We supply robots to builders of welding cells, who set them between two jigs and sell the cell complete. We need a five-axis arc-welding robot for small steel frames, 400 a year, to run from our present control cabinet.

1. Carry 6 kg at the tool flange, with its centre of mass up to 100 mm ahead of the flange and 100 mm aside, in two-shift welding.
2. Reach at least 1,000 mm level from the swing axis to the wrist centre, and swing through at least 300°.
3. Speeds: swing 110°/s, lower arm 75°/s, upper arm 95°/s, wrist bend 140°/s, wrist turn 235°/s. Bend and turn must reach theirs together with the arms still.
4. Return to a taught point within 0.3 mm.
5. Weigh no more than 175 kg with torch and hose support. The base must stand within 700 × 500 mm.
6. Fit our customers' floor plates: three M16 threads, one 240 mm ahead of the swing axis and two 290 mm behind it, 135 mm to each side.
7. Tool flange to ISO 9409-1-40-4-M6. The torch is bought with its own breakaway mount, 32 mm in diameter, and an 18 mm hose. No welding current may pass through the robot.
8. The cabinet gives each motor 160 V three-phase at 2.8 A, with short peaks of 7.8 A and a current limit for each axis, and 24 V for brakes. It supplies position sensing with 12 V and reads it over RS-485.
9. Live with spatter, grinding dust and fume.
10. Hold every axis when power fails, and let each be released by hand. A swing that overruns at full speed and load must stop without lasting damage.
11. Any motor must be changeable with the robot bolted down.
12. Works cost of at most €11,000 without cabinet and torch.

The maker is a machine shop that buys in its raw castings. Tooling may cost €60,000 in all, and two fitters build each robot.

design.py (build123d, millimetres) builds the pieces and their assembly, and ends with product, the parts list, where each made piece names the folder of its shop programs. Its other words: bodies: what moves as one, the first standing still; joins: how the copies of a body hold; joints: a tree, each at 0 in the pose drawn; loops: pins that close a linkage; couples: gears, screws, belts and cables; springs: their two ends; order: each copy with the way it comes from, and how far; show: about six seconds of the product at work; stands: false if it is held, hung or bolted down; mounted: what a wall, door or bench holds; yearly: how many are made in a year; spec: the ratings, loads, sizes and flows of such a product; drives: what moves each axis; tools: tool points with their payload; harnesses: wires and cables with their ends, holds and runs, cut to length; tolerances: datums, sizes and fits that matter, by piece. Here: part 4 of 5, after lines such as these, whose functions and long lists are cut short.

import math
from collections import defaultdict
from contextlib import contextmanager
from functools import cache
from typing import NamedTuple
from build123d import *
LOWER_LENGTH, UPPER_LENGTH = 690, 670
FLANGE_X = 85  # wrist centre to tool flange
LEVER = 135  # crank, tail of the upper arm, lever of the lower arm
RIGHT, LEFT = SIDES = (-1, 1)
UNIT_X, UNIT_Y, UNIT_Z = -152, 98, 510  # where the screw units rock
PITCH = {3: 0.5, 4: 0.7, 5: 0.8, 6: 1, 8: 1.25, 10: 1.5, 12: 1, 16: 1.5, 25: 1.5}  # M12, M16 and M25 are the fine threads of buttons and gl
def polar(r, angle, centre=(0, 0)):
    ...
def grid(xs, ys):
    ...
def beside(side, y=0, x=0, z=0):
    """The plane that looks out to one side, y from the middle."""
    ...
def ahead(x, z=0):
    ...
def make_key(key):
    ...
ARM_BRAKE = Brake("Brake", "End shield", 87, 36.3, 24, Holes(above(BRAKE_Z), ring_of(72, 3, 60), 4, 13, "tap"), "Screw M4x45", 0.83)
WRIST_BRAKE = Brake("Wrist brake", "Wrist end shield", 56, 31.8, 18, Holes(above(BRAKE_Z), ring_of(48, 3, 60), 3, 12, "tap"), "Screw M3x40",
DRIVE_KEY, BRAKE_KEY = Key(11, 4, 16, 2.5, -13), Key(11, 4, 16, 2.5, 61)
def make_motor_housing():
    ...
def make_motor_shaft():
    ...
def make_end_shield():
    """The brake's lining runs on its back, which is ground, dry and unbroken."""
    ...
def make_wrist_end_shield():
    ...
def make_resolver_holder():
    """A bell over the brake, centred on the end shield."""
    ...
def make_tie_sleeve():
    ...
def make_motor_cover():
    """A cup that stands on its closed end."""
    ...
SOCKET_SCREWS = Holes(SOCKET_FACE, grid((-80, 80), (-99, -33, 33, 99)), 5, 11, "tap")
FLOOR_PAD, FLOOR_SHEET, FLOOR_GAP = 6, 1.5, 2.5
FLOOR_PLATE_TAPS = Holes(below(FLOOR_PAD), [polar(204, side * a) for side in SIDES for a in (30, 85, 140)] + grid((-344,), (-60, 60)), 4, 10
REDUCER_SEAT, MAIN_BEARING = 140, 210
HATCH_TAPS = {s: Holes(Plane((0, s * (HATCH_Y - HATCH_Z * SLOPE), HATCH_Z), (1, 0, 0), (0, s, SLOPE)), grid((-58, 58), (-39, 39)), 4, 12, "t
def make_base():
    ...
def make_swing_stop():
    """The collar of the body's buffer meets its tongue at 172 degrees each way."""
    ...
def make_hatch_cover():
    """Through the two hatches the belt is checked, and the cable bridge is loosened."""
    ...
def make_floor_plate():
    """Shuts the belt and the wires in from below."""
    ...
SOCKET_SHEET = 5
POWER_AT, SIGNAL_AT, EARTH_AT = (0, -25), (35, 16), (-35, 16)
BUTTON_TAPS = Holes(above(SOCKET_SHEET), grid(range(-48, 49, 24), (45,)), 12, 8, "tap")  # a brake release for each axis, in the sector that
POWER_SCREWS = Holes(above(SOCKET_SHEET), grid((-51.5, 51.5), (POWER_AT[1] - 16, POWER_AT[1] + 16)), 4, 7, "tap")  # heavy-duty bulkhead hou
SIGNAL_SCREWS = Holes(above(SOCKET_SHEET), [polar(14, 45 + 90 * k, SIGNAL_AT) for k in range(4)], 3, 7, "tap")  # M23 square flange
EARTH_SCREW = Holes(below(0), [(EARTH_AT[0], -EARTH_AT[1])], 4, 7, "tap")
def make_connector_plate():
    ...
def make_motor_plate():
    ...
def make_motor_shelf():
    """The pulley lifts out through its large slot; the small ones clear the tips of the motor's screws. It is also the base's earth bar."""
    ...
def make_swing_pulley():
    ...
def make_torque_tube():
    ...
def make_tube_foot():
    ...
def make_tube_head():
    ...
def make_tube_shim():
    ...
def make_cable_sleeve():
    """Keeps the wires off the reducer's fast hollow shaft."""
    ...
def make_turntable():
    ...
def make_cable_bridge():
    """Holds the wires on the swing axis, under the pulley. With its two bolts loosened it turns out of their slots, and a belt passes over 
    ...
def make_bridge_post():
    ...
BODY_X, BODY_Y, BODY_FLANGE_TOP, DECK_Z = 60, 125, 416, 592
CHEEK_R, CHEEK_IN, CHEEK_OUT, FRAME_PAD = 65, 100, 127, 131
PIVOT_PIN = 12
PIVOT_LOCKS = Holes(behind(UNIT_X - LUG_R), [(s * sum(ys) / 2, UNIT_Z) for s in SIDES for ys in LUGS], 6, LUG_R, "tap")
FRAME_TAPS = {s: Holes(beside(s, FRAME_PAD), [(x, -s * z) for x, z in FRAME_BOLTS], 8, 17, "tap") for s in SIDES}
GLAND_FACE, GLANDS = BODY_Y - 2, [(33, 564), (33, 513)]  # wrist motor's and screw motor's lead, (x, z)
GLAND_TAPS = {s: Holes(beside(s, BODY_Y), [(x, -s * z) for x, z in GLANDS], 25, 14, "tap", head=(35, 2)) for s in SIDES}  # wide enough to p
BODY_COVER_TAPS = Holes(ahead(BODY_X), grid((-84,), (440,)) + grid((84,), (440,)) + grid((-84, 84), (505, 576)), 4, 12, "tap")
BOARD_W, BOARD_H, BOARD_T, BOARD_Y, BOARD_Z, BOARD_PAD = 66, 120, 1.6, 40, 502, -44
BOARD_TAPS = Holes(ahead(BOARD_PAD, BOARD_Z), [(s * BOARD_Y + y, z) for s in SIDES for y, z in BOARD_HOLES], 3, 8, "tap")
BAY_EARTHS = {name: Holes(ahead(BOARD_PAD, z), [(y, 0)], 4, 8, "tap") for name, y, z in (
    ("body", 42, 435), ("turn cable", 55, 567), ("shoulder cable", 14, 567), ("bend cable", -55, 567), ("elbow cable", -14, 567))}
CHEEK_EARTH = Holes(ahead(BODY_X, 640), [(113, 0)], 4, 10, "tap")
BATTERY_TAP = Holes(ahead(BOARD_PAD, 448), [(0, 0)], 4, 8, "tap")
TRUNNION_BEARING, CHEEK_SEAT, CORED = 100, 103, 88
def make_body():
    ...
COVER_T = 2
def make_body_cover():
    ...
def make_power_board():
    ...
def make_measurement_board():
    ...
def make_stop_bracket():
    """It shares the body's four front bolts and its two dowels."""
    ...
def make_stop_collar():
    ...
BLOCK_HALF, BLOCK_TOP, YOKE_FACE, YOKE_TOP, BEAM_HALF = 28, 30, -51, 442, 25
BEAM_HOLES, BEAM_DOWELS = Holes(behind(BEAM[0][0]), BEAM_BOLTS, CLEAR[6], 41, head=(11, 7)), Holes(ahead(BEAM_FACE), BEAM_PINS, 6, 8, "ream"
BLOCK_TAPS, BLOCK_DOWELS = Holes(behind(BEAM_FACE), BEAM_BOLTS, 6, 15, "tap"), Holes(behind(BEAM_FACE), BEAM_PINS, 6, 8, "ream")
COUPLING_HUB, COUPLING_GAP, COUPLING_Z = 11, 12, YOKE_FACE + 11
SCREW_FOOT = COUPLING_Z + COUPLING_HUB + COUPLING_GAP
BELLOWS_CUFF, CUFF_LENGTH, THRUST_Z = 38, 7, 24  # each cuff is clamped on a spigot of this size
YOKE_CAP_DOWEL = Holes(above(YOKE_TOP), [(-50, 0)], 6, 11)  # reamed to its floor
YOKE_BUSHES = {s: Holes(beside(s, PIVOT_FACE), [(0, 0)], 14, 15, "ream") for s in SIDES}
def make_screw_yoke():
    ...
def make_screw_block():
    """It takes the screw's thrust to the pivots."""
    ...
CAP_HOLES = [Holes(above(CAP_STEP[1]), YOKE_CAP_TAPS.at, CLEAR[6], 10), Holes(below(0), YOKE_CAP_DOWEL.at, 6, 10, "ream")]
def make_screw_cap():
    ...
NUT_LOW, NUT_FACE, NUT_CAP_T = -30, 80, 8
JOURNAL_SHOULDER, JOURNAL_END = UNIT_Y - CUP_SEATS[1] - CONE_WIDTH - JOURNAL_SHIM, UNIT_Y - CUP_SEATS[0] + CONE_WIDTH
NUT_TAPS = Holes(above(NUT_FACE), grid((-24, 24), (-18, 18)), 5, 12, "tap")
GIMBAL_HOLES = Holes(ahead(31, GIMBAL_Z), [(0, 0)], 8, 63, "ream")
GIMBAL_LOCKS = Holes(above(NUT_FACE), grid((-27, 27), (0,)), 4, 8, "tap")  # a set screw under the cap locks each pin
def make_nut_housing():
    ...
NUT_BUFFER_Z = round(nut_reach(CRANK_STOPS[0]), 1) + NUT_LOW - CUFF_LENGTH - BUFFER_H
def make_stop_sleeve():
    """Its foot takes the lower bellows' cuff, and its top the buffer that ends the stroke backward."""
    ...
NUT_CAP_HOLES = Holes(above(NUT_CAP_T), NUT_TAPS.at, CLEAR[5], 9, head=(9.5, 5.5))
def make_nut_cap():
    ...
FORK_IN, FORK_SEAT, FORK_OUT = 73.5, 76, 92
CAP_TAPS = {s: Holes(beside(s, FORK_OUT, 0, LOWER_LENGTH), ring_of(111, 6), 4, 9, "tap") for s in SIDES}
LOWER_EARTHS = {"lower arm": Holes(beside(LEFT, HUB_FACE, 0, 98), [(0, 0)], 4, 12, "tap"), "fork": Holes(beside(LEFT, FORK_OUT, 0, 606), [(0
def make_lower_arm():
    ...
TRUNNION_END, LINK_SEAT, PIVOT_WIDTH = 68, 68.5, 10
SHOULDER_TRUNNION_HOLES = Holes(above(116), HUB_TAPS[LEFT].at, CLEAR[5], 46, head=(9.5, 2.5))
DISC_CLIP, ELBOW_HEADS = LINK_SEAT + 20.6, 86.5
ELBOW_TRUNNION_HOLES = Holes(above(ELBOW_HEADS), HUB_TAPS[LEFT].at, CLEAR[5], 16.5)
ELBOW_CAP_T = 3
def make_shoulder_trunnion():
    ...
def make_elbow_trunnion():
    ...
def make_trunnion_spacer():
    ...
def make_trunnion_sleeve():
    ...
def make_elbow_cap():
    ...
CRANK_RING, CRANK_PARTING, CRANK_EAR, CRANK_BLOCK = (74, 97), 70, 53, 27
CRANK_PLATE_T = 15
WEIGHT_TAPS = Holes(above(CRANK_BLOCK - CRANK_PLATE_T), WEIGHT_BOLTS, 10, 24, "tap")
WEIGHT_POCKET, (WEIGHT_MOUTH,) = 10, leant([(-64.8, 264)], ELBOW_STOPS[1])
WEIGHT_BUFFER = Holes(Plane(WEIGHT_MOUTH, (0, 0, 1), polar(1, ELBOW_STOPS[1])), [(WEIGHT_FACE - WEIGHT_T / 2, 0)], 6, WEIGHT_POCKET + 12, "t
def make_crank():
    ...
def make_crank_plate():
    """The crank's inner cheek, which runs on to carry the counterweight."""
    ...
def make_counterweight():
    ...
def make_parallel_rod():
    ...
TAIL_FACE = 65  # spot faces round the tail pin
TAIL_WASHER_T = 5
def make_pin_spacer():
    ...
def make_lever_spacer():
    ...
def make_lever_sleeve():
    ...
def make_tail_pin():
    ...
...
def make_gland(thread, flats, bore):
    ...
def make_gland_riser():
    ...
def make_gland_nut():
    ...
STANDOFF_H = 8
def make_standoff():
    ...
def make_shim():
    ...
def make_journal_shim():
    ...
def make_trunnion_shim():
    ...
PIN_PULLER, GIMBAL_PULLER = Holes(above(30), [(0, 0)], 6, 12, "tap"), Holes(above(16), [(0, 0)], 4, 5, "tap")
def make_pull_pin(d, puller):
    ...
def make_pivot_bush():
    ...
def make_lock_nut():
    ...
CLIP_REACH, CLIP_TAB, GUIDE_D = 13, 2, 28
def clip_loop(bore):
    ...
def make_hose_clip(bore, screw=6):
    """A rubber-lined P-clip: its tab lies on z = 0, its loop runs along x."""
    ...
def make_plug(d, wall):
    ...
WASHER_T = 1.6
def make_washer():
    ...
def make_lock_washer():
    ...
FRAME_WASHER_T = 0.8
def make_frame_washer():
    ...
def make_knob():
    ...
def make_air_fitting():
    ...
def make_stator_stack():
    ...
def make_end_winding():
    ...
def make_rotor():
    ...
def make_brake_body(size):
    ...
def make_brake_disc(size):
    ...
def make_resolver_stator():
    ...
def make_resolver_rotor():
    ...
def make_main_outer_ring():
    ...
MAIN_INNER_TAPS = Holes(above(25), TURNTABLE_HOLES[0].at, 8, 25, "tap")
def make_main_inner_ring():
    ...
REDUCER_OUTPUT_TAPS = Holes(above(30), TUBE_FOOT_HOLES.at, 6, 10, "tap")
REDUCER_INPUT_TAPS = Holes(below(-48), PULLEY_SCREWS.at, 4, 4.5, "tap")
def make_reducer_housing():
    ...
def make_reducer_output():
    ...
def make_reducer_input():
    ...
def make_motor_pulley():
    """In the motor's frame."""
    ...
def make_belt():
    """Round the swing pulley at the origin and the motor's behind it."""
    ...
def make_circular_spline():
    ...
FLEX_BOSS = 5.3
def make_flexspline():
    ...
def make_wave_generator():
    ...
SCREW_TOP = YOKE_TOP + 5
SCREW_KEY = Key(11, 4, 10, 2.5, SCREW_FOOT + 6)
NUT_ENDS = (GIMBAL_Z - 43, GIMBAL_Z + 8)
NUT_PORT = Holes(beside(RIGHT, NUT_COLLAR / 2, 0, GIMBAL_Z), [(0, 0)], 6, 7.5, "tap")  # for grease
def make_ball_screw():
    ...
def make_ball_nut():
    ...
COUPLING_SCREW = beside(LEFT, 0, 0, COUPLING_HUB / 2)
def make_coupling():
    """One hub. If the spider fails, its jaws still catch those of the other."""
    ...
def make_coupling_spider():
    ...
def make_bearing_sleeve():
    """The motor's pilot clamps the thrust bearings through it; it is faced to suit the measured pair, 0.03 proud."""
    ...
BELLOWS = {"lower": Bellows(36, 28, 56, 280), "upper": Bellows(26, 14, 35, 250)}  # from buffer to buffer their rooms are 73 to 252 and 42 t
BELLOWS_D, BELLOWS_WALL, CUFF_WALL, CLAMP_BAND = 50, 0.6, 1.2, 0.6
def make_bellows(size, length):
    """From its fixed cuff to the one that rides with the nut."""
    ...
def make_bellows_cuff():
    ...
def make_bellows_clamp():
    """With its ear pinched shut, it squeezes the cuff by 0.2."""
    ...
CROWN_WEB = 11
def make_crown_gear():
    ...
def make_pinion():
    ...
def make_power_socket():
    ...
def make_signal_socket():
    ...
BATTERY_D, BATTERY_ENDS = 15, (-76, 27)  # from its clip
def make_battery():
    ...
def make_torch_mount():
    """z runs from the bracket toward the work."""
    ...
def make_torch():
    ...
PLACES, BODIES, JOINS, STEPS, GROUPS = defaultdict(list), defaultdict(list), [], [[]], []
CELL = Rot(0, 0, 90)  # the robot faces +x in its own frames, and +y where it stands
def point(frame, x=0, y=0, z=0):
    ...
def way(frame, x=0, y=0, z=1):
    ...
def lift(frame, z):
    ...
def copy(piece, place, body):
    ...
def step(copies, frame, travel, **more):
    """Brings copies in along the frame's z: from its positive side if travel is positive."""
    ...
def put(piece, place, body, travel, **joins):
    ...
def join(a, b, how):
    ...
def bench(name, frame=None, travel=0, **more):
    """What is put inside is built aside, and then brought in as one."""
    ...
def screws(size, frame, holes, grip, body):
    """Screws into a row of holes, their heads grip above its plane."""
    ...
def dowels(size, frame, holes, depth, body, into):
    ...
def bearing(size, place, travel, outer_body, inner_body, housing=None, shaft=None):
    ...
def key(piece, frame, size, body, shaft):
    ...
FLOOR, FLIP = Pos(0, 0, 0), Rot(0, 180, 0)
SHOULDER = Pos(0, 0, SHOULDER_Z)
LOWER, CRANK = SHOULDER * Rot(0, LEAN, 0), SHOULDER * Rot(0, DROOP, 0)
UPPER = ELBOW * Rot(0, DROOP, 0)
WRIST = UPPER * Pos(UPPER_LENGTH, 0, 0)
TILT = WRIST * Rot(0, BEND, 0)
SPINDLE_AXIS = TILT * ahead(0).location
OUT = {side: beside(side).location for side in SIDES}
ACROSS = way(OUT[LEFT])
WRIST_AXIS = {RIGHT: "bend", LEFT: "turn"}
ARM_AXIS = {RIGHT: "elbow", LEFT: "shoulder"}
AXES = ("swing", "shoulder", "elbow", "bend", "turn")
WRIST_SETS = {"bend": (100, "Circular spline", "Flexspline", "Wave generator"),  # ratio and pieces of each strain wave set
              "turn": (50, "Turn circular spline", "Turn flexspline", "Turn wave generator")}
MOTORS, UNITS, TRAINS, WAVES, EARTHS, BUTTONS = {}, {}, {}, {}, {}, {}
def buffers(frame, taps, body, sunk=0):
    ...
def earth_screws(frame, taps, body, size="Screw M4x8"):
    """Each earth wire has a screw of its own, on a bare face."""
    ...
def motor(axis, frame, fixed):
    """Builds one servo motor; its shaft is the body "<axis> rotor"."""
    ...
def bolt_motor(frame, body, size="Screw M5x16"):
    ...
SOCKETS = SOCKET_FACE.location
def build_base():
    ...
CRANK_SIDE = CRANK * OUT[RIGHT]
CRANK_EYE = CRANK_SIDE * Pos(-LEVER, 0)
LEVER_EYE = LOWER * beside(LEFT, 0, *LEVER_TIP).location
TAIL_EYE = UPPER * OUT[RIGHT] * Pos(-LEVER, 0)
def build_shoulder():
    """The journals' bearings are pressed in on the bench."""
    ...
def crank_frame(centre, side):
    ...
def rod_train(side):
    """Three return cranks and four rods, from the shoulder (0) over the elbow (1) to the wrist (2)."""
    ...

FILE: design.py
def trunnion(side, k):
    """Fits the link shaft at the shoulder (k = 0) or the link disc at the elbow (k = 1), and the trunnion over it.
    A long stud in the crank, which is in view through the hub, guides the disc and draws it on. The trunnion is pushed home by hand, over the shaft and into cheek or ear."""
    link, disc_body = TRAINS[side]["frames"][k], TRAINS[side]["discs"][k]
    frame, arm, fork = ((LOWER * OUT[side], "lower arm", "body"), (UPPER * OUT[side], "upper arm", "lower arm"))[k]
    shaft = put(("Link shaft", "Link disc")[k], link, disc_body, 80, press=TRAINS[side]["cranks"][k])
    screws(("Sunk screw M6x20", "Sunk screw M6x16")[k], link, DISC_SCREW, DISC_BACK - LINK_SEAT - 0.08, disc_body)
    with bench(f"{disc_body} trunnion", frame, 80):
        name = put(("Shoulder trunnion", "Elbow trunnion")[k], frame, arm, 1)
        if k == 0:
            bearing("6204", lift(frame, SHAFT_SPACER.outside[-1]), -55, arm, disc_body, name)
            put("Shaft spacer", frame, disc_body, -50)
            bearing("6204", lift(frame, LINK_SEAT), -20, arm, disc_body, name)
            bearing("6816", lift(frame, CHEEK_SEAT), -55, fork, arm, shaft=name)
            put(*(("Trunnion sleeve", frame) if side == LEFT else ("Trunnion spacer", lift(frame, CRANK_RING[1]))), arm, -40)
        else:
            join(bearing("3205", lift(frame, LINK_SEAT), -25, arm, disc_body, name)[1], shaft, "glue")  # medium-strength bearing retainer
            bearing("6816", lift(frame, FORK_SEAT), 20, fork, arm, shaft=name)
    if k == 0:
        screws("Screw M5x50", frame, SHOULDER_TRUNNION_HOLES, -SHOULDER_TRUNNION_HOLES.head[1], arm)
        put("Trunnion shim", lift(frame, CHEEK_SEAT + PIVOT_WIDTH), fork, 30)
        TRAINS[side]["shaft"] = shaft
    else:
        screws("Screw M5x25", frame, ELBOW_TRUNNION_HOLES, 0, arm)
        put("Circlip 25", lift(link, DISC_CLIP), disc_body, 6, snap=shaft)
        put("Trunnion shim", lift(frame, FORK_SEAT + PIVOT_WIDTH), fork, 10)
        put("Elbow cap", lift(LOWER, LOWER_LENGTH) * OUT[side], fork, 10)
        screws("Button screw M4x10", LOWER, CAP_TAPS[side], ELBOW_CAP_T, fork)


def build_arms():
    with bench("upper arm", LOWER, 820):
        put("Upper arm", UPPER, "upper arm", 1)
        build_wrist()
        for side, socket in zip(SIDES, ("Bend disc-1", "Turn disc-1")):  # each train slides in from behind, a degree askew, until its square faces the socket
            path = [way(UPPER, z=side * THROW / 2), way(UPPER, -33, 0, 0), way(OUT[side], z=-2.5), way(UPPER, -870, 0, 0)]
            with bench(f"{WRIST_AXIS[side]} rod train", path=path, turn={"at": point(UPPER, 270, side * WRIST_WAIST), "axis": way(UPPER), "angle": side}):
                rod_train(side)
            join(TRAINS[side]["cranks"][2], socket, "press")
            screws("Screw M6x20", TRAINS[side]["frames"][2], WRIST_CRANK_HOLE, -WRIST_CRANK_HOLE.head[1], TRAINS[side]["discs"][2])
            step([copy("Bearing retainer", lift(WRIST * OUT[side], WRIST_HALF), "upper arm")], WRIST * ahead(0).location, 90)
            put("Wrist cover", WRIST * OUT[side], "upper arm", 35)
            screws("Screw M3x35", WRIST * OUT[side], WRIST_COVER_HOLES, -WRIST_COVER_HOLES.head[1], "upper arm")
    for side in SIDES:
        trunnion(side, 0)
        trunnion(side, 1)
    with bench("counterweight", CRANK_SIDE, -20):
        put("Counterweight", CRANK_SIDE, "crank", 1)
        buffers(CRANK_SIDE, WEIGHT_BUFFER, "crank", WEIGHT_POCKET)
    screws("Screw M10x35", CRANK_SIDE, WEIGHT_TAPS, CRANK_PLATE_T, "crank")
    put("Tail pin", TAIL_EYE, "upper arm", -140)
    put("Tail sleeve", TAIL_EYE, "upper arm", 25)
    for side in SIDES:
        face = UPPER * beside(side, TAIL_FACE, -LEVER).location
        put("Tail washer", face, "upper arm", 6)
        put("Sunk screw M6x16", lift(face, TAIL_WASHER_T - 0.08), "upper arm", 18)
    put("Tail cover", UPPER * TAIL_COVER_TAPS.plane.location, "upper arm", 10)
    screws("Button screw M3x8", UPPER, TAIL_COVER_TAPS, COVER_T, "upper arm")

def screw_unit(side):
    """It slides on sideways with its foot swung back, and then swings in between its lugs."""
    axis, eye = ARM_AXIS[side], {RIGHT: CRANK_EYE, LEFT: LEVER_EYE}[side].position
    yoke_body, nut_body, rotor = f"{axis} yoke", f"{axis} nut", f"{axis} rotor"
    reach = math.hypot(eye.X - UNIT_X, eye.Z - UNIT_Z)
    unit = Pos(UNIT_X, side * UNIT_Y, UNIT_Z) * Rot(0, math.degrees(math.atan2(eye.X - UNIT_X, eye.Z - UNIT_Z)), 0)
    nut, drive = lift(unit, reach) * Rot(0, 0, 90 + 90 * side), lift(unit, YOKE_FACE) * Rot(0, 0, -90 * side) * FLIP
    spindle, journal, folds = unit * Rot(0, 0, -90), nut * OUT[LEFT], {}
    ends = {"lower": (BLOCK_TOP, reach + NUT_LOW), "upper": (YOKE_TOP, reach + NUT_FACE + NUT_CAP_T)}  # of each bellows: on the yoke, on the nut

    def bellows(which, travel):
        """It comes with both clamps on, and their ears are crimped once the cuffs are home on their spigots."""
        fixed, moving = ends[which]
        frame, last_cuff = lift(unit, fixed) * Rot(180 * (moving < fixed), 0, 0), abs(moving - fixed) - CUFF_LENGTH
        with bench(f"{axis} {which} bellows", unit, travel):
            parts = step([copy(f"{axis.title()} {which} bellows", frame, yoke_body), copy(f"{axis.title()} {which} cuff", lift(frame, last_cuff), nut_body)], frame, 1)
            for part, body, end, other in zip(parts, (yoke_body, nut_body), (fixed, moving), (moving, fixed)):
                inward = math.copysign(1, other - end)
                put("Bellows clamp", lift(unit, end + inward * CUFF_LENGTH / 2) * Rot(0, 0, 90 * side), body, -10 * inward, clamp=part)
        folds[which] = {"copy": parts[0], "from": [yoke_body, point(frame)], "to": [nut_body, point(frame, 0, 0, last_cuff)]}
        return parts

    def hub(place, travel):
        put("Coupling", place, rotor, travel)
        put("Set screw M4x5", lift(place * COUPLING_SCREW.location, 12), rotor, 28)

    with bench(f"{axis} screw unit", OUT[side], 200, turn={"at": point(nut), "axis": ACROSS, "angle": 24}):
        block = put("Screw block", unit, yoke_body, 1)
        for holes in YOKE_BUSHES.values():
            put("Pivot bush", unit * holes.plane.location, yoke_body, 12, press=block)
        dowels("Dowel 6x14", unit, BLOCK_DOWELS, 7, yoke_body, block)
        yoke, = step([copy("Screw yoke", unit, yoke_body)], unit * BEAM_HOLES.plane.location, 40)
        screws("Screw M6x45", unit, BEAM_HOLES, -BEAM_HOLES.head[1], yoke_body)
        sleeve = put("Stop sleeve", unit, yoke_body, 430, glue=block)
        put("Nut buffer", lift(unit, NUT_BUFFER_Z), yoke_body, 380, glue=sleeve)
        low, low_cuff = bellows("lower", 430)
        with bench(f"{axis} ball screw", unit, 480):
            screw, ball_nut = step([copy("Ball screw", spindle, rotor), copy("Ball nut", nut, nut_body)], unit, 1)
            key("Key 4x10", spindle, SCREW_KEY, rotor, screw)
            put("Nut housing", nut, nut_body, -400, crimp=low_cuff)
            for turn in (0, 180):
                put("Gimbal pin", nut * Rot(0, 0, turn) * GIMBAL_HOLES.places(-16)[0], nut_body, 20)
            screws("Set screw M4x5", nut, GIMBAL_LOCKS, -1, nut_body)
            nut_cap = put("Nut cap", lift(nut, NUT_FACE), nut_body, 200)
            screws("Screw M5x12", nut, NUT_TAPS, NUT_CAP_T - NUT_CAP_HOLES.head[1], nut_body)
            put("Grease nipple", nut * NUT_PORT.plane.location, nut_body, 15)
            high, high_cuff = bellows("upper", 200)
        for z in (THRUST_Z - 11, THRUST_Z - 22):
            bearing("7202", lift(unit, z), -80, yoke_body, rotor, block, screw)
        put("Lock nut", lift(spindle, THRUST_Z - 28), rotor, -58)
        hub(lift(spindle, SCREW_FOOT + COUPLING_HUB) * FLIP, 50)
        put("Bearing sleeve", unit, yoke_body, -58)
        with bench(f"{axis} motor", drive, 60):
            motor(axis, drive, yoke_body)
            hub(lift(drive * FLIP, COUPLING_Z - YOKE_FACE), 15)
            put("Coupling spider", lift(spindle, COUPLING_Z + COUPLING_HUB), rotor, 15)
        bolt_motor(drive, yoke_body)
        dowels("Dowel 6x14", unit, YOKE_CAP_DOWEL, 7, yoke_body, yoke)
        bearing("6002", lift(unit, SCREW_TOP), 12, yoke_body, rotor, shaft=screw)
        put("Screw cap", lift(unit, YOKE_TOP), yoke_body, 20, crimp=high)
        join(low, sleeve, "crimp")
        join(high_cuff, nut_cap, "crimp")
        screws("Screw M6x20", lift(unit, YOKE_TOP), CAP_HOLES[0], 0, yoke_body)
        put("Journal shim", lift(journal, JOURNAL_SHOULDER), nut_body, 65)
    put("Tail washer", lift(journal, JOURNAL_END), nut_body, 6)
    put("Sunk screw M6x16", lift(journal, JOURNAL_END + TAIL_WASHER_T - 0.08), nut_body, 18)
    for out in SIDES:  # held by set screws, and drawn out by their threads
        put("Pivot pin", Pos(0, side * UNIT_Y, 0) * beside(out, 21, UNIT_X, UNIT_Z).location, "body", 35)
    UNITS[axis] = dict(unit=unit, nut=nut, reach=reach, screw=screw, ball_nut=ball_nut, ends=ends, folds=folds)


def bellows_as_fitted(axis, which):
    fixed, moving = UNITS[axis]["ends"][which]
    return BELLOWS[which], abs(moving - fixed)


def wrist_drive(side):
    axis, frame, link = WRIST_AXIS[side], SHOULDER * OUT[side], TRAINS[side]["frames"][0]
    shaft_body, drive = TRAINS[side]["discs"][0], lift(frame, WRIST_MOTOR_Z) * Rot(0, 0, 90 * side)
    _, ring, cup, generator = WRIST_SETS[axis]
    key("Key 6x18", link, HUB_KEY, shaft_body, TRAINS[side]["shaft"])
    put("Drive hub", link, shaft_body, 30)
    with bench(f"{axis} gear housing", frame, 25):
        housing = put("Gear housing", frame, "body", 1)
        put("Seal 40x52", lift(frame, 124), "body", -12, press=housing)
    screws("Screw M6x50", frame, GEAR_HOUSING_HOLES, -GEAR_HOUSING_HOLES.head[1], "body")
    flexspline = put(cup, lift(link, SPLINE_Z), shaft_body, 50)
    put("Clamp ring", lift(link, FLEX_Z + FLEX_BOSS), shaft_body, 45)
    screws("Screw M4x16", link, DRIVE_HUB_TAPS, FLEX_BOSS + CLAMP_RING_T, shaft_body)
    put("Screw M6x16", lift(link, FLEX_Z + FLEX_BOSS + CLAMP_RING_T), shaft_body, 55)
    put(ring, lift(frame, SPLINE_Z), "body", 30)
    screws("Screw M4x20", frame, SPLINE_TAPS, 10, "body")
    with bench(f"{axis} motor", frame, 30):
        motor(axis, drive, "body")
        wave = lift(drive, SPLINE_Z - WRIST_MOTOR_Z)
        WAVES[axis] = [put(generator, wave, f"{axis} rotor", -22), flexspline]
        put("Set screw M4x6", wave * ahead(11.5, 14).location, f"{axis} rotor", 8)
    bolt_motor(drive, "body")


def build_wrist():
    bend, turn = (crank_frame(WRIST, side) for side in SIDES)
    with bench("wrist", path=[way(WRIST, z=-11), way(WRIST, 150, 0, 0)]):
        put("Wrist housing", WRIST, "upper arm", 1)
        dowels("Dowel 6x20", WRIST, WRIST_DOWELS, 10, "upper arm", "Wrist housing-1")
        with bench("tilt housing", WRIST * ahead(0).location, 100):
            put("Tilt housing", TILT, "wrist", 1)
            STEPS[-1].append({"put": [copy("Pinion", SPINDLE_AXIS, "flange")], "path": [way(TILT, -22, 0, 0), way(OUT[LEFT], z=45)]})
            bearing("6002", lift(SPINDLE_AXIS, SPINDLE_SEAT), 40, "wrist", "flange", "Tilt housing-1", "Spindle-1")
            put("Spindle spacer", SPINDLE_AXIS, "wrist", 30)
            put("Spindle sleeve", SPINDLE_AXIS, "flange", 30)
            bearing("6002", lift(SPINDLE_AXIS, NOSE_X - 9), 15, "wrist", "flange", "Tilt housing-1", "Spindle-1")
            put("Nose cap", lift(SPINDLE_AXIS, NOSE_X), "wrist", 10)
            screws("Sunk screw M3x12", TILT, NOSE_TAPS, NOSE_CAP_T - 0.09, "wrist")
            put("Seal 20x28", lift(SPINDLE_AXIS, NOSE_X + 5) * FLIP, "wrist", -10, press="Nose cap-1")
            # The pinion stands on an anvil in the gear room and the housing hangs free, so the press works through inner rings, sleeve and pinion, and through no ball.
            put("Spindle", SPINDLE_AXIS, "flange", 65, press="Pinion-1")
            put("Dowel 4x16", SPINDLE_AXIS * PINION_PIN.places(-18)[0], "flange", 35, press="Spindle-1")
            bearing("6810", lift(turn, TILT_SEAT), 15, "wrist", "turn disc", "Tilt housing-1", "Turn disc-1")
        put("Bend disc", bend, "wrist", 20)
        screws("Sunk screw M4x16", bend, BEND_DISC_HOLES, -0.12, "wrist")
        with bench("turn disc", turn, 30):
            put("Turn disc", turn, "turn disc", 1)
            dowels("Dowel 4x10", turn, CROWN_DOWELS, 5, "turn disc", "Turn disc-1")
            put("Crown shim", lift(turn, CROWN_SEAT - CROWN_SHIM), "turn disc", -12)
            crown = put("Crown gear", turn, "turn disc", -12, press="Dowel 4x10-1")
            join(crown, "Dowel 4x10-2", "press")
            screws("Screw M4x12", turn, CROWN_TAPS, CROWN_SEAT - CROWN_WEB, "turn disc")
        for frame, body, name in ((bend, "wrist", "Bend disc-1"), (turn, "turn disc", "Turn disc-1")):
            bearing("6812", lift(frame, RING_IN), 15, "upper arm", body, "Wrist housing-1", name)
    screws("Screw M6x20", UPPER, WRIST_HOLES, -WRIST_HOLES.head[1], "upper arm")


BOARDS = {"Power board": Pos(0, BOARD_Y, 0), "Measurement board": Pos(0, -BOARD_Y, 0)}
BATTERY_CLIP = BATTERY_TAP.plane.location * Rot(0, 0, 180)
BATTERY = BATTERY_CLIP * clip_loop(BATTERY_D).location * FLIP
ENTRIES = {}


def build_electrics():
    for side in SIDES:
        for axis, place in zip((WRIST_AXIS[side], ARM_AXIS[side]), GLAND_TAPS[side].places(GLAND_FACE - BODY_Y)):
            ENTRIES[axis] = (put("Entry gland", place, "body", 12), place)
    earth_screws(FLOOR, {**BAY_EARTHS, "cheek": CHEEK_EARTH}, "body")
    earth_screws(LOWER, LOWER_EARTHS, "lower arm")
    earth_screws(UPPER, {"upper arm": UPPER_EARTH}, "upper arm")
    with bench("battery", path=[way(BATTERY_CLIP, z=2), way(FLOOR, z=35), way(BATTERY_CLIP, z=120)]):
        put("Battery clip", BATTERY_CLIP, "body", 1)
        put("Backup battery", BATTERY, "body", -40, clamp="Battery clip-1")
    screws("Button screw M4x8", FLOOR, BATTERY_TAP, CLIP_TAB, "body")
    step([copy("Standoff", place, "body") for place in BOARD_TAPS.places()], BOARD_TAPS.plane.location, 120)
    for name, shift in BOARDS.items():
        place = shift * lift(BOARD_TAPS.plane.location, STANDOFF_H)
        STEPS[-1].append({"put": [copy(name, place, "body")], "path": [way(place, z=8), way(FLOOR, z=4), way(place, z=110)]})
    screws("Screw M3x6", FLOOR, BOARD_TAPS, STANDOFF_H + BOARD_T, "body")
    with bench("connector plate", SOCKETS, 30):
        put("Connector plate", SOCKETS, "base", 1)
        put("Power socket", SOCKETS * Pos(*POWER_AT, SOCKET_SHEET), "base", 15)
        screws("Button screw M4x8", SOCKETS, POWER_SCREWS, 4, "base")
        put("Signal socket", SOCKETS * Pos(*SIGNAL_AT, SOCKET_SHEET), "base", 15)
        screws("Screw M3x6", SOCKETS, SIGNAL_SCREWS, 3, "base")
        earth_screws(SOCKETS, {"plate": EARTH_SCREW}, "base", "Screw M4x6")
        for axis, place in zip(AXES, BUTTON_TAPS.places()):
            BUTTONS[axis] = (step([copy(piece, SOCKETS * place, "base") for piece in ("Brake button", "Button cap")], SOCKETS, 25)[0], SOCKETS * place)
    screws("Screw M5x12", FLOOR, SOCKET_SCREWS, SOCKET_SHEET, "base")
    put("Floor plate", lift(FLOOR, FLOOR_PAD - FLOOR_SHEET), "base", -10)
    screws("Button screw M4x8", FLOOR, FLOOR_PLATE_TAPS, FLOOR_SHEET, "base")
    for taps in HATCH_TAPS.values():
        put("Hatch cover", taps.plane.location, "base", 20)
        screws("Button screw M4x8", FLOOR, taps, COVER_T, "base")
    STEPS[-1].append({"put": [copy("Body cover", BODY_COVER_TAPS.plane.location, "body")], "path": [way(FLOOR, 3, 0, 0), way(FLOOR, z=25), way(FLOOR, 70, 0, 0)]})
    screws("Button screw M4x8", FLOOR, BODY_COVER_TAPS, COVER_T, "body")


TOOL = lift(SPINDLE_AXIS, FLANGE_X)
TORCH = TOOL * Pos(0, TORCH_Y, INSULATOR_T)
HANGER_AT = Pos(BAIL_TOP[0], HANGER_Y, BAIL_TOP[1] + BAIL_D / 2)
BAIL_CLIP, AIR_GLAND = (HANGER_AT * tap.places()[0] for tap in HANGER_TAPS)
POST_TOP = UPPER * Pos(POST_X, 0, POST_SEAT + POST_H)
SIDE_CLIP = UPPER * CLIP_TAP.plane.location * Rot(0, 0, -45)
FITTING = UPPER * FITTING_TAP.places()[0]


def build_welding_gear():
    collars = []
    for side, hand in ((RIGHT, "Right"), (LEFT, "Left")):
        flat = lambda y, t: Pos(0, max(side * y, side * (y + t)), 0) * OUT[RIGHT]
        boom = Plane((APEX[0], side * APEX_Y, APEX[1]), (0, side, 0), (polar(1, BOOM_ANGLE)[0], 0, polar(1, BOOM_ANGLE)[1])).location
        with bench(f"{hand.lower()} trestle", OUT[side], 200):  # MAG flare and fillet welds
            foot = put("Frame foot", flat(FRAME_PAD, FOOT_T), "body", 1)
            legs = step([copy(f"{hand} {end} leg", FLOOR, "body") for end in ("rear", "front")], OUT[side], 30)
            gusset, = step([copy("Gusset", flat(GUSSET_Y, GUSSET_T), "body")], OUT[side], 30)
            socket, = step([copy("Bail socket", boom, "body")], OUT[side], 30)
            collars.append(lift(boom, SOCKET_LENGTH - 3))
            for a, b in (*grid(legs, (foot, gusset)), (socket, gusset), (put("Bail collar", collars[-1], "body", 10), socket)):
                join(a, b, "weld")
            put("Socket plug", boom * FLIP, "body", 10, press=socket)
            for leg, line in zip(legs, (leg_line(REAR_LEG, side), leg_line(FRONT_LEG, side))):
                for end, before in (line[:2], line[:-3:-1]):
                    put("Tube plug", Plane(end, z_dir=Vector(end) - Vector(before)).location, "body", 10, press=leg)
        step([copy("Frame washer", place, "body") for place in FRAME_TAPS[side].places(FOOT_T)], OUT[side], 10)
        screws("Screw M8x20", FLOOR, FRAME_TAPS[side], FOOT_T + FRAME_WASHER_T, "body")
    with bench("bail", collars[0], 100):
        put("Bail", FLOOR, "body", 1)
        join(put("Hose hanger", HANGER_AT, "body", 20), "Bail-1", "weld")
    for collar in collars:
        put("Set screw M6x8", collar * COLLAR_TAP.places(BAIL_D / 2 + 8 - 18)[0], "body", 10)
    dowels("Dowel 6x14", SPINDLE_AXIS, TOOL_DOWEL, 7, "flange", "Spindle-1")
    put("Insulator", TOOL, "flange", 12)
    step([copy("Washer", TOOL * place, "flange") for place in INSULATOR_HOLES.places(-INSULATOR_HOLES.head[1])], TOOL, 12)
    screws("Screw M6x16", TOOL, INSULATOR_HOLES, WASHER_T - INSULATOR_HOLES.head[1], "flange")
    bracket = lift(TOOL, INSULATOR_T)
    dowels("Dowel 6x14", TOOL, MOUNT_DOWELS, 8, "flange", "Insulator-1")
    put("Torch bracket", bracket, "flange", 10)
    screws("Screw M6x25", bracket, BRACKET_HOLES, 0, "flange")
    step([copy(piece, TORCH, "flange") for piece in ("Torch mount", "Torch")], TORCH, 60)
    screws("Screw M6x40", bracket, CLAMP_HOLE, 0, "flange")
    join("Torch mount-1", "Torch bracket-1", "clamp")
    put("Hose post", lift(POST_TOP, -POST_H), "upper arm", 15)
    for place, fastener, body in ((POST_TOP, "Knob", "upper arm"), (SIDE_CLIP, "Button screw M6x12", "upper arm"), (BAIL_CLIP, "Button screw M6x8", "body")):
        put("Hose clip" if body == "body" else "Hose guide", place, body, 10)
        put(fastener, lift(place, CLIP_TAB), body, 15)
    put("Air gland", AIR_GLAND, "body", 12)
    put("Air fitting", FITTING, "upper arm", 10)


build_base()
build_shoulder()
build_arms()
for hand in SIDES:
    screw_unit(hand)
    wrist_drive(hand)
screws("Set screw M6x12", FLOOR, PIVOT_LOCKS, 0, "body")
build_electrics()
build_welding_gear()


def placed(name, piece):
    return [CELL * place * piece for place in PLACES[name]]


if __name__ == "__main__":
    assembly = Compound(children=[
        *placed("Base", make_base()),  # Base
        *placed("Swing pulley", make_swing_pulley()),  # Swing pulley
        *placed("Tube foot", make_tube_foot()),  # Tube foot
        *placed("Torque tube", make_torque_tube()),  # Torque tube
        *placed("Tube head", make_tube_head()),  # Tube head
        *placed("Cable sleeve", make_cable_sleeve()),  # Cable sleeve
        *placed("Motor housing", make_motor_housing()),  # Motor housing
        *placed("Motor shaft", make_motor_shaft()),  # Motor shaft
        *placed("End shield", make_end_shield()),  # End shield
        *placed("Wrist end shield", make_wrist_end_shield()),  # Wrist end shield
        *placed("Resolver holder", make_resolver_holder()),  # Resolver holder
        *placed("Tie sleeve", make_tie_sleeve()),  # Tie sleeve
        *placed("Motor cover", make_motor_cover()),  # Motor cover
        *placed("Motor plate", make_motor_plate()),  # Motor plate
        *placed("Motor shelf", make_motor_shelf()),  # Motor shelf
        *placed("Bridge post", make_bridge_post()),  # Bridge post
        *placed("Cable bridge", make_cable_bridge()),  # Cable bridge
        *placed("Tube shim", make_tube_shim()),  # Tube shim
        *placed("Turntable", make_turntable()),  # Turntable
        *placed("Swing stop", make_swing_stop()),  # Swing stop
        *placed("Body", make_body()),  # Body
        *placed("Stop bracket", make_stop_bracket()),  # Stop bracket
        *placed("Stop collar", make_stop_collar()),  # Stop collar
        *placed("Trunnion spacer", make_trunnion_spacer()),  # Trunnion spacer
        *placed("Trunnion sleeve", make_trunnion_sleeve()),  # Trunnion sleeve
        *placed("Lower arm", make_lower_arm()),  # Lower arm
        *placed("Lever sleeve", make_lever_sleeve()),  # Lever sleeve
        *placed("Lever spacer", make_lever_spacer()),  # Lever spacer
        *placed("Crank", make_crank()),  # Crank
        *placed("Parallel rod", make_parallel_rod()),  # Parallel rod
        *placed("Crank plate", make_crank_plate()),  # Crank plate
        *placed("Pin spacer", make_pin_spacer()),  # Pin spacer
        *placed("Upper arm", make_upper_arm()),  # Upper arm
        *placed("Wrist housing", make_wrist_housing()),  # Wrist housing
        *placed("Tilt housing", make_tilt_housing()),  # Tilt housing
        *placed("Spindle spacer", make_spindle_spacer()),  # Spindle spacer
        *placed("Spindle sleeve", make_spindle_sleeve()),  # Spindle sleeve
        *placed("Nose cap", make_nose_cap()),  # Nose cap
        *placed("Spindle", make_spindle()),  # Spindle
        *placed("Bend disc", make_bend_disc()),  # Bend disc
        *placed("Turn disc", make_turn_disc()),  # Turn disc
        *placed("Crown shim", make_crown_shim()),  # Crown shim
        *placed("Elbow crank", make_elbow_crank()),  # Elbow crank
        *placed("Upper link", make_upper_link()),  # Upper link
        *placed("Link eccentric", make_link_eccentric()),  # Link eccentric
        *placed("Lower link", make_lower_link()),  # Lower link
        *placed("Shoulder crank", make_shoulder_crank()),  # Shoulder crank
        *placed("Wrist crank", make_wrist_crank()),  # Wrist crank
        *placed("Wrist cover", make_wrist_cover()),  # Wrist cover
        *placed("Bearing retainer", make_bearing_retainer()),  # Bearing retainer
        *placed("Link shaft", make_link_shaft()),  # Link shaft
        *placed("Shoulder trunnion", make_shoulder_trunnion()),  # Shoulder trunnion
        *placed("Shaft spacer", make_shaft_spacer()),  # Shaft spacer
        *placed("Link disc", make_link_disc()),  # Link disc
        *placed("Elbow trunnion", make_elbow_trunnion()),  # Elbow trunnion
        *placed("Elbow cap", make_elbow_cap()),  # Elbow cap
        *placed("Counterweight", make_counterweight()),  # Counterweight
        *placed("Tail pin", make_tail_pin()),  # Tail pin
        *placed("Tail sleeve", make_tail_sleeve()),  # Tail sleeve
        *placed("Tail washer", make_tail_washer()),  # Tail washer
        *placed("Tail cover", make_tail_cover()),  # Tail cover
        *placed("Screw yoke", make_screw_yoke()),  # Screw yoke
        *placed("Screw block", make_screw_block()),  # Screw block
        *placed("Stop sleeve", make_stop_sleeve()),  # Stop sleeve
        *placed("Nut housing", make_nut_housing()),  # Nut housing
        *placed("Nut cap", make_nut_cap()),  # Nut cap
        *placed("Bearing sleeve", make_bearing_sleeve()),  # Bearing sleeve
        *placed("Screw cap", make_screw_cap()),  # Screw cap
        *placed("Drive hub", make_drive_hub()),  # Drive hub
        *placed("Gear housing", make_gear_housing()),  # Gear housing
        *placed("Clamp ring", make_clamp_ring()),  # Clamp ring
        *placed("Power board", make_power_board()),  # Power board
        *placed("Measurement board", make_measurement_board()),  # Measurement board
        *placed("Connector plate", make_connector_plate()),  # Connector plate
        *placed("Floor plate", make_floor_plate()),  # Floor plate
        *placed("Hatch cover", make_hatch_cover()),  # Hatch cover
        *placed("Body cover", make_body_cover()),  # Body cover
        *placed("Frame foot", make_frame_foot()),  # Frame foot
        *placed("Right rear leg", make_right_rear_leg()),  # Right rear leg
        *placed("Right front leg", make_right_front_leg()),  # Right front leg
        *placed("Gusset", make_gusset()),  # Gusset
        *placed("Bail socket", make_bail_socket()),  # Bail socket
        *placed("Bail collar", make_bail_collar()),  # Bail collar
        *placed("Left rear leg", make_left_rear_leg()),  # Left rear leg
        *placed("Left front leg", make_left_front_leg()),  # Left front leg
        *placed("Bail", make_bail()),  # Bail
        *placed("Hose hanger", make_hose_hanger()),  # Hose hanger
        *placed("Insulator", make_insulator()),  # Insulator
        *placed("Torch bracket", make_torch_bracket()),  # Torch bracket
        *placed("Hose post", make_hose_post()),  # Hose post
        *placed("Air fitting", make_air_fitting()),  # Air fitting
        *placed("Air gland", make_gland(16, 19, AIR_D)),  # Air gland
        *placed("Backup battery", make_battery()),  # Backup battery
        *placed("Ball nut", make_ball_nut()),  # Ball nut
        *placed("Ball screw", make_ball_screw()),  # Ball screw
        *placed("Battery clip", make_hose_clip(BATTERY_D, BATTERY_TAP.d)),  # Battery clip
        *placed("Bearing 32005 inner", make_cone()),  # Bearing 32005 inner
        *placed("Bearing 32005 outer", make_cup()),  # Bearing 32005 outer
        *placed("Bearing 3205 inner", make_inner_ring("3205")),  # Bearing 3205 inner
        *placed("Bearing 3205 outer", make_outer_ring("3205")),  # Bearing 3205 outer
        *placed("Bearing 6002 inner", make_inner_ring("6002")),  # Bearing 6002 inner
        *placed("Bearing 6002 outer", make_outer_ring("6002")),  # Bearing 6002 outer
        *placed("Bearing 6005 inner", make_inner_ring("6005")),  # Bearing 6005 inner
        *placed("Bearing 6005 outer", make_outer_ring("6005")),  # Bearing 6005 outer
        *placed("Bearing 6204 inner", make_inner_ring("6204")),  # Bearing 6204 inner
        *placed("Bearing 6204 outer", make_outer_ring("6204")),  # Bearing 6204 outer
        *placed("Bearing 6810 inner", make_inner_ring("6810")),  # Bearing 6810 inner
        *placed("Bearing 6810 outer", make_outer_ring("6810")),  # Bearing 6810 outer
        *placed("Bearing 6812 inner", make_inner_ring("6812")),  # Bearing 6812 inner
        *placed("Bearing 6812 outer", make_outer_ring("6812")),  # Bearing 6812 outer
        *placed("Bearing 6816 inner", make_inner_ring("6816")),  # Bearing 6816 inner
        *placed("Bearing 6816 outer", make_outer_ring("6816")),  # Bearing 6816 outer
        *placed("Bearing 6903 inner", make_inner_ring("6903")),  # Bearing 6903 inner
        *placed("Bearing 6903 outer", make_outer_ring("6903")),  # Bearing 6903 outer
        *placed("Bearing 71816 inner", make_inner_ring("71816")),  # Bearing 71816 inner
        *placed("Bearing 71816 outer", make_outer_ring("71816")),  # Bearing 71816 outer
        *placed("Bearing 7202 inner", make_inner_ring("7202")),  # Bearing 7202 inner
        *placed("Bearing 7202 outer", make_outer_ring("7202")),  # Bearing 7202 outer
        *placed("Bellows clamp", make_bellows_clamp()),  # Bellows clamp
        *placed("Belt", make_belt()),  # Belt
        *placed("Bolt M6x40", make_screw("ISO4017", 6, 40)),  # Bolt M6x40
        *placed("Bore circlip", make_bore_circlip()),  # Bore circlip
        *placed("Brake", make_brake_body(ARM_BRAKE)),  # Brake
        *placed("Brake button", make_brake_button()),  # Brake button
        *placed("Brake disc", make_brake_disc(ARM_BRAKE)),  # Brake disc
        *placed("Buffer", make_buffer()),  # Buffer
        *placed("Button cap", make_button_cap()),  # Button cap
        *placed("Button screw M3x8", make_screw("ISO7380", 3, 8)),  # Button screw M3x8
        *placed("Button screw M4x10", make_screw("ISO7380", 4, 10)),  # Button screw M4x10
        *placed("Button screw M4x8", make_screw("ISO7380", 4, 8)),  # Button screw M4x8
        *placed("Button screw M6x12", make_screw("ISO7380", 6, 12)),  # Button screw M6x12
        *placed("Button screw M6x8", make_screw("ISO7380", 6, 8)),  # Button screw M6x8
        *placed("Circlip 17", make_circlip(17)),  # Circlip 17
        *placed("Circlip 25", make_circlip(25)),  # Circlip 25
        *placed("Circular spline", make_circular_spline()),  # Circular spline
        *placed("Coupling", make_coupling()),  # Coupling
        *placed("Coupling spider", make_coupling_spider()),  # Coupling spider
        *placed("Crown gear", make_crown_gear()),  # Crown gear
        *placed("Dowel 4x10", make_coiled_pin(4, 10)),  # Dowel 4x10
        *placed("Dowel 4x16", make_coiled_pin(4, 16)),  # Dowel 4x16
        *placed("Dowel 6x14", make_dowel(6, 14)),  # Dowel 6x14
        *placed("Dowel 6x20", make_dowel(6, 20)),  # Dowel 6x20
        *placed("Dowel 8x16", make_dowel(8, 16)),  # Dowel 8x16
        *placed("Dowel 8x32", make_dowel(8, 32)),  # Dowel 8x32
        *placed("Elbow lower bellows", make_bellows(*bellows_as_fitted("elbow", "lower"))),  # Elbow lower bellows
        *placed("Elbow lower cuff", make_bellows_cuff()),  # Elbow lower cuff
        *placed("Elbow upper bellows", make_bellows(*bellows_as_fitted("elbow", "upper"))),  # Elbow upper bellows
        *placed("Elbow upper cuff", make_bellows_cuff()),  # Elbow upper cuff
        *placed("Entry gland", make_gland(25, 29, LEAD_D)),  # Entry gland
        *placed("Flexspline", make_flexspline()),  # Flexspline
        *placed("Frame washer", make_frame_washer()),  # Frame washer
        *placed("Gimbal pin", make_pull_pin(GIMBAL_HOLES.d, GIMBAL_PULLER)),  # Gimbal pin
        *placed("Gland nut", make_gland_nut()),  # Gland nut
        *placed("Gland riser", make_gland_riser()),  # Gland riser
        *placed("Grease nipple", make_grease_nipple()),  # Grease nipple
        *placed("Guide screw", make_guide_screw()),  # Guide screw
        *placed("Harness gland", make_gland(25, 29, HARNESS_D)),  # Harness gland
        *placed("Harness grommet", make_harness_grommet()),  # Harness grommet
        *placed("Hose clip", make_hose_clip(HOSE_D)),  # Hose clip
        *placed("Hose guide", make_hose_clip(GUIDE_D)),  # Hose guide
        *placed("Journal shim", make_journal_shim()),  # Journal shim

        *placed("Key 4x10", make_key(SCREW_KEY)),  # Key 4x10
        *placed("Key 4x16", make_key(DRIVE_KEY)),  # Key 4x16
        *placed("Key 6x18", make_key(HUB_KEY)),  # Key 6x18
        *placed("Knob", make_knob()),  # Knob
        *placed("Lead gland", make_gland(16, 19, LEAD_D)),  # Lead gland
        *placed("Lock nut", make_lock_nut()),  # Lock nut
        *placed("Lock washer", make_lock_washer()),  # Lock washer
        *placed("Main bearing inner", make_main_inner_ring()),  # Main bearing inner
        *placed("Main bearing outer", make_main_outer_ring()),  # Main bearing outer
        *placed("Motor pulley", make_motor_pulley()),  # Motor pulley
        *placed("Nut buffer", make_nut_buffer()),  # Nut buffer
        *placed("Pinion", make_pinion()),  # Pinion
        *placed("Pivot bush", make_pivot_bush()),  # Pivot bush
        *placed("Pivot pin", make_pull_pin(PIVOT_PIN, PIN_PULLER)),  # Pivot pin
        *placed("Power socket", make_power_socket()),  # Power socket
        *placed("Resolver rotor", make_resolver_rotor()),  # Resolver rotor
        *placed("Resolver stator", make_resolver_stator()),  # Resolver stator
        *placed("Rotor", make_rotor()),  # Rotor
        *placed("Screw M10x35", make_screw("ISO4762", 10, 35)),  # Screw M10x35
        *placed("Screw M3x35", make_screw("ISO4762", 3, 35)),  # Screw M3x35
        *placed("Screw M3x40", make_screw("ISO4762", 3, 40)),  # Screw M3x40
        *placed("Screw M3x6", make_screw("ISO4762", 3, 6)),  # Screw M3x6
        *placed("Screw M4x12", make_screw("ISO4762", 4, 12)),  # Screw M4x12
        *placed("Screw M4x16", make_screw("ISO4762", 4, 16)),  # Screw M4x16
        *placed("Screw M4x20", make_screw("ISO4762", 4, 20)),  # Screw M4x20
        *placed("Screw M4x45", make_screw("ISO4762", 4, 45)),  # Screw M4x45
        *placed("Screw M4x6", make_screw("ISO4762", 4, 6)),  # Screw M4x6
        *placed("Screw M4x8", make_screw("ISO4762", 4, 8)),  # Screw M4x8
        *placed("Screw M4x90", make_screw("ISO4762", 4, 90)),  # Screw M4x90
        *placed("Screw M5x12", make_screw("ISO4762", 5, 12)),  # Screw M5x12
        *placed("Screw M5x14", make_screw("ISO4762", 5, 14)),  # Screw M5x14
        *placed("Screw M5x16", make_screw("ISO4762", 5, 16)),  # Screw M5x16
        *placed("Screw M5x25", make_screw("ISO4762", 5, 25)),  # Screw M5x25
        *placed("Screw M5x50", make_screw("ISO4762", 5, 50)),  # Screw M5x50
        *placed("Screw M6x16", make_screw("ISO4762", 6, 16)),  # Screw M6x16
        *placed("Screw M6x20", make_screw("ISO4762", 6, 20)),  # Screw M6x20
        *placed("Screw M6x25", make_screw("ISO4762", 6, 25)),  # Screw M6x25
        *placed("Screw M6x40", make_screw("ISO4762", 6, 40)),  # Screw M6x40
        *placed("Screw M6x45", make_screw("ISO4762", 6, 45)),  # Screw M6x45
        *placed("Screw M6x50", make_screw("ISO4762", 6, 50)),  # Screw M6x50
        *placed("Screw M8x20", make_screw("ISO4762", 8, 20)),  # Screw M8x20
        *placed("Screw M8x25", make_screw("ISO4762", 8, 25)),  # Screw M8x25
        *placed("Screw M8x30", make_screw("ISO4762", 8, 30)),  # Screw M8x30
        *placed("Screw M8x40", make_screw("ISO4762", 8, 40)),  # Screw M8x40
        *placed("Seal 15x26", make_seal(15, 26, 7)),  # Seal 15x26
        *placed("Seal 20x28", make_seal(20, 28, 4)),  # Seal 20x28
        *placed("Seal 40x52", make_seal(40, 52, 7)),  # Seal 40x52
        *placed("Set screw M4x5", make_screw("ISO4026", 4, 5)),  # Set screw M4x5
        *placed("Set screw M4x6", make_screw("ISO4026", 4, 6)),  # Set screw M4x6
        *placed("Set screw M6x12", make_screw("ISO4026", 6, 12)),  # Set screw M6x12
        *placed("Set screw M6x8", make_screw("ISO4026", 6, 8)),  # Set screw M6x8
        *placed("Shim", make_shim()),  # Shim
        *placed("Shoulder lower bellows", make_bellows(*bellows_as_fitted("shoulder", "lower"))),  # Shoulder lower bellows
        *placed("Shoulder lower cuff", make_bellows_cuff()),  # Shoulder lower cuff
        *placed("Shoulder upper bellows", make_bellows(*bellows_as_fitted("shoulder", "upper"))),  # Shoulder upper bellows
        *placed("Shoulder upper cuff", make_bellows_cuff()),  # Shoulder upper cuff
        *placed("Signal socket", make_signal_socket()),  # Signal socket
        *placed("Socket plug", make_plug(SOCKET_D, SOCKET_WALL)),  # Socket plug
        *placed("Standoff", make_standoff()),  # Standoff
        *placed("Stator", make_stator_stack()),  # Stator
        *placed("Stator winding", make_end_winding()),  # Stator winding
        *placed("Stop pin", make_stop_pin()),  # Stop pin
        *placed("Sunk screw M3x12", make_screw("ISO10642", 3, 12)),  # Sunk screw M3x12
        *placed("Sunk screw M4x16", make_screw("ISO10642", 4, 16)),  # Sunk screw M4x16
        *placed("Sunk screw M6x16", make_screw("ISO10642", 6, 16)),  # Sunk screw M6x16
        *placed("Sunk screw M6x20", make_screw("ISO10642", 6, 20)),  # Sunk screw M6x20
        *placed("Sunk screw M8x25", make_screw("ISO10642", 8, 25)),  # Sunk screw M8x25
        *placed("Swing buffer", make_swing_buffer()),  # Swing buffer
        *placed("Swing reducer housing", make_reducer_housing()),  # Swing reducer housing
        *placed("Swing reducer input", make_reducer_input()),  # Swing reducer input
        *placed("Swing reducer output", make_reducer_output()),  # Swing reducer output
        *placed("Torch", make_torch()),  # Torch
        *placed("Torch mount", make_torch_mount()),  # Torch mount
        *placed("Trunnion shim", make_trunnion_shim()),  # Trunnion shim
        *placed("Tube plug", make_plug(LEG_D, LEG_WALL)),  # Tube plug
        *placed("Turn circular spline", make_circular_spline()),  # Turn circular spline
        *placed("Turn flexspline", make_flexspline()),  # Turn flexspline
        *placed("Turn wave generator", make_wave_generator()),  # Turn wave generator
        *placed("Washer", make_washer()),  # Washer
        *placed("Wave generator", make_wave_generator()),  # Wave generator
        *placed("Wave washer", make_wave_washer()),  # Wave washer
        *placed("Wiper seal", make_seal(MAIN_BEARING, 218, 6)),  # Wiper seal
        *placed("Wrist brake", make_brake_body(WRIST_BRAKE)),  # Wrist brake
        *placed("Wrist brake disc", make_brake_disc(WRIST_BRAKE)),  # Wrist brake disc
    ])

ORANGE, BLACK, GREY = "#f2601c paint", "#1b1b1e paint", "#77727a paint"
ALU, CAST_ALU, SHEET_ALU = "aluminium 6061-T6", "aluminium A356", "aluminium 5052-H32"
C45, ALLOY, MILD, S355, FREE = "steel C45", "alloy steel 42CrMo4", "mild steel S235", "structural steel S355", "free-cutting steel 11SMnPb30"
MADE = {
    ("cast iron", ORANGE): ["Base", "Counterweight"],
    ("ductile iron", ORANGE): ["Nut housing", "Crank"],
    (CAST_ALU, ORANGE): ["Body", "Screw yoke", "Screw block", "Lower arm", "Upper arm", "Parallel rod"],
    (ALU, ORANGE): ["Turntable", "Screw cap", "Nut cap", "Stop bracket"],
    (ALU, "#7a4433 paint"): ["Gear housing"],
    (ALU, BLACK): ["Motor housing", "Wrist housing", "Wrist cover", "Tilt housing", "Nose cap", "Elbow cap"],
    (FREE, BLACK): ["Hose post", "Tail washer"],
    (ALU, "aluminium"): ["Resolver holder", "Swing pulley", "Bridge post", "Torch bracket", "Tie sleeve", "Stop sleeve", "Lower link", "Upper link"],
    (SHEET_ALU, ORANGE): ["Body cover", "Tail cover", "Hatch cover"],
    (C45, BLACK): ["End shield", "Wrist end shield", "Stop collar"],
    ("aluminium 3003-H14", BLACK): ["Motor cover"],
    (C45, "bright steel"): ["Motor shaft", "Shoulder trunnion", "Elbow trunnion", "Tail pin", "Drive hub"],
    (ALLOY, "bright steel"): ["Link shaft", "Link disc", "Shoulder crank", "Elbow crank", "Wrist crank", "Bend disc", "Turn disc", "Spindle"],
    (FREE, "bright steel"): ["Trunnion spacer", "Pin spacer", "Lever spacer", "Tail sleeve", "Shaft spacer", "Spindle spacer", "Bearing sleeve", "Lever sleeve", "Link eccentric",
                             "Trunnion sleeve", "Spindle sleeve"],
    ("stainless steel 304", "stainless"): ["Crown shim"],
    ("stainless spring steel 301", "stainless"): ["Bearing retainer"],
    (S355, BLACK): ["Crank plate", "Swing stop"],
    (MILD, "zinc steel"): ["Connector plate", "Motor plate", "Motor shelf", "Cable bridge", "Clamp ring", "Floor plate", "Tube shim"],
    (MILD, BLACK): ["Torque tube", "Tube foot", "Tube head", "Bail collar"],
    (S355, GREY): ["Frame foot", "Right rear leg", "Left rear leg", "Right front leg", "Left front leg"],
    (MILD, GREY): ["Gusset", "Bail socket", "Bail", "Hose hanger"],
    ("acetal (POM)", "white plastic"): ["Cable sleeve"],
    ("phenolic laminate", "#33241c plastic"): ["Insulator"],
    ("FR4", "green"): ["Power board", "Measurement board"]}


def unit(name, material, finish, grams, **more):
    return {"bought": name, "material": material, "finish": finish, "grams": grams, **more}


def thread(d, z0, z1, male=False, pitch=None, frame=FLOOR):
    return {"male": male, "d": d, "pitch": pitch or PITCH[d], "from": list(lift(frame, z0).position), "to": list(lift(frame, z1).position)}


def tapped(holes):
    return [thread(holes.d, 0, -holes.depth, frame=place) for place in holes.places()]


SERVO = "frameless servo motor 85 x 13, bore 51, 1.4 N m, 3.9 N m peak, 3000 rpm, wound for 160 V, 2.8 A"
BRAKE, SMALL_BRAKE = "spring-applied brake 2.5 N m, 24 V 20 W, bore 11, 87 x 36.3", "spring-applied brake 0.32 N m, 24 V 9 W, bore 11, 56 x 31.8"
RESOLVER = "frameless resolver size 15 (rotary position encoder), 37 x 16, bore 10, ratio 0.5, 2 to 7 V at 10 kHz"
SLEWING = "bolted crossed roller bearing 90 x 210 x 25, grease hole in the outer ring's face, static 76.8 kN"
SWING_GEAR = "strain wave reducer, hollow unit 40, 100 to 1, 265 N m, bore 46"
WRIST_GEARS = {ratio: f"strain wave reducer, cup component set 25, six-hole, wave generator with Oldham hub, {ratio} to 1, {torque} N m" for ratio, torque in ((100, 67), (50, 39))}
WELDING_TORCH = "robot MIG welding torch on a self-resetting breakaway mount with cut-out switch, 350 A, gas cooled, 20 degree neck, body 32; gives way at 6 N m or 100 N, by 10 degrees or 8 mm"
BALL_SCREW = "ball screw and nut 20 x 5, thread 423 long, trunnion nut with M6 grease port, 15.2 kN"
JAW_COUPLING = "backlash-free jaw coupling 25 x 34, steel hubs, bores 11 with keyways and set screws, 12 N m"
RELEASE = "guarded push button M12 x 1, momentary changeover, 24 V 3 A, IP67, solder lugs"
BOUGHT = {
    "Stator": unit(SERVO, "laminated silicon steel", "steel", 164), "Stator winding": unit(SERVO, "copper, potted", "copper", 84),
    "Rotor": unit(SERVO, "steel ring with neodymium magnets", "nickel", 120),
    "Brake": unit(BRAKE, MILD, "zinc steel", 820), "Brake disc": unit(BRAKE, "steel hub, aluminium disc with linings", "black linings", 80),
    "Wrist brake": unit(SMALL_BRAKE, MILD, "zinc steel", 370), "Wrist brake disc": unit(SMALL_BRAKE, "steel hub, aluminium disc with linings", "black linings", 35),
    "Resolver stator": unit(RESOLVER, "laminated silicon steel", "steel", 60), "Resolver rotor": unit(RESOLVER, "laminated silicon steel", "copper", 25),
    "Main bearing outer": unit(SLEWING, "bearing steel", "ground steel", 3041),
    "Main bearing inner": unit(SLEWING, "bearing steel", "ground steel", 1859, threads=tapped(MAIN_INNER_TAPS)),
    "Swing reducer housing": unit(SWING_GEAR, "alloy steel", "grey steel", 5236),
    "Swing reducer output": unit(SWING_GEAR, "bearing steel", "bright steel", 1540, threads=tapped(REDUCER_OUTPUT_TAPS)),
    "Swing reducer input": unit(SWING_GEAR, "alloy steel", "bright steel", 660, threads=tapped(REDUCER_INPUT_TAPS)),
    "Motor pulley": unit("timing pulley HTD 5M, 30 teeth, 9 mm belt, bore 11, keyway", "aluminium 6061", "aluminium", 65, threads=[thread(4, 5.5, 11.5, frame=ahead(0, -7).location)]),
    "Belt": unit("timing belt round-tooth 5 mm, 9 wide, endless, 525 long, 105 teeth", "rubber", "black rubber", 16, flexible=True),
    **{name: entry for ratio, ring, cup, generator in WRIST_SETS.values() for name, entry in (
        (ring, unit(WRIST_GEARS[ratio], "cast iron", "grey steel", 180)), (cup, unit(WRIST_GEARS[ratio], "alloy steel", "bright steel", 85)),
        (generator, unit(WRIST_GEARS[ratio], "bearing steel", "bright steel", 155, threads=[thread(4, 5.5, 11.5, frame=ahead(0, 14).location)])))},
    "Ball screw": unit(BALL_SCREW, "bearing steel", "bright steel", 1020, threads=[thread(20, THRUST_Z, SCREW_TOP, True, 5), thread(15, -5, 3, True, 1)]),
    "Ball nut": unit(BALL_SCREW, "bearing steel", "grey steel", 340, threads=[thread(20, *NUT_ENDS, pitch=5), *tapped(NUT_PORT)]),
    "Lock nut": unit("slotted bearing lock nut KM 2, M15 x 1, self-locking", "steel", "blackened steel", 13, threads=[thread(15, 0, 6, pitch=1)]),
    "Coupling": unit(JAW_COUPLING, "steel", "blackened steel", 40, threads=[thread(4, DRIVE_KEY.top, 12.5, frame=COUPLING_SCREW.location)]),
    "Coupling spider": unit(JAW_COUPLING, "TPU", "red plastic", 3),
    "Crown gear": unit("straight bevel gear m 1.25, 32 teeth, hardened and lapped, ring type", "case-hardened steel", "ground steel", 52),
    "Pinion": unit("straight bevel pinion m 1.25, 19 teeth, hardened and lapped, bore 10", "case-hardened steel", "ground steel", 28),
    **{f"{axis.title()} {which} {part}": unit(f"round rubber bellows {size.bore} x {BELLOWS_D}, cuffs {BELLOWS_CUFF}, wall {BELLOWS_WALL}, {size.folds} folds, {size.closed} to {size.open} long, "
                                              f"{which} one of the {axis} screw", "rubber NBR", "black rubber", grams, flexible=True)
       for axis in UNITS for which, size in BELLOWS.items() for part, grams in (("bellows", 34), ("cuff", 1.2))},
    "Bellows clamp": unit("stepless ear clamp (hose clip) 40 x 7 x 0.6", "stainless steel", "bright steel", 4),
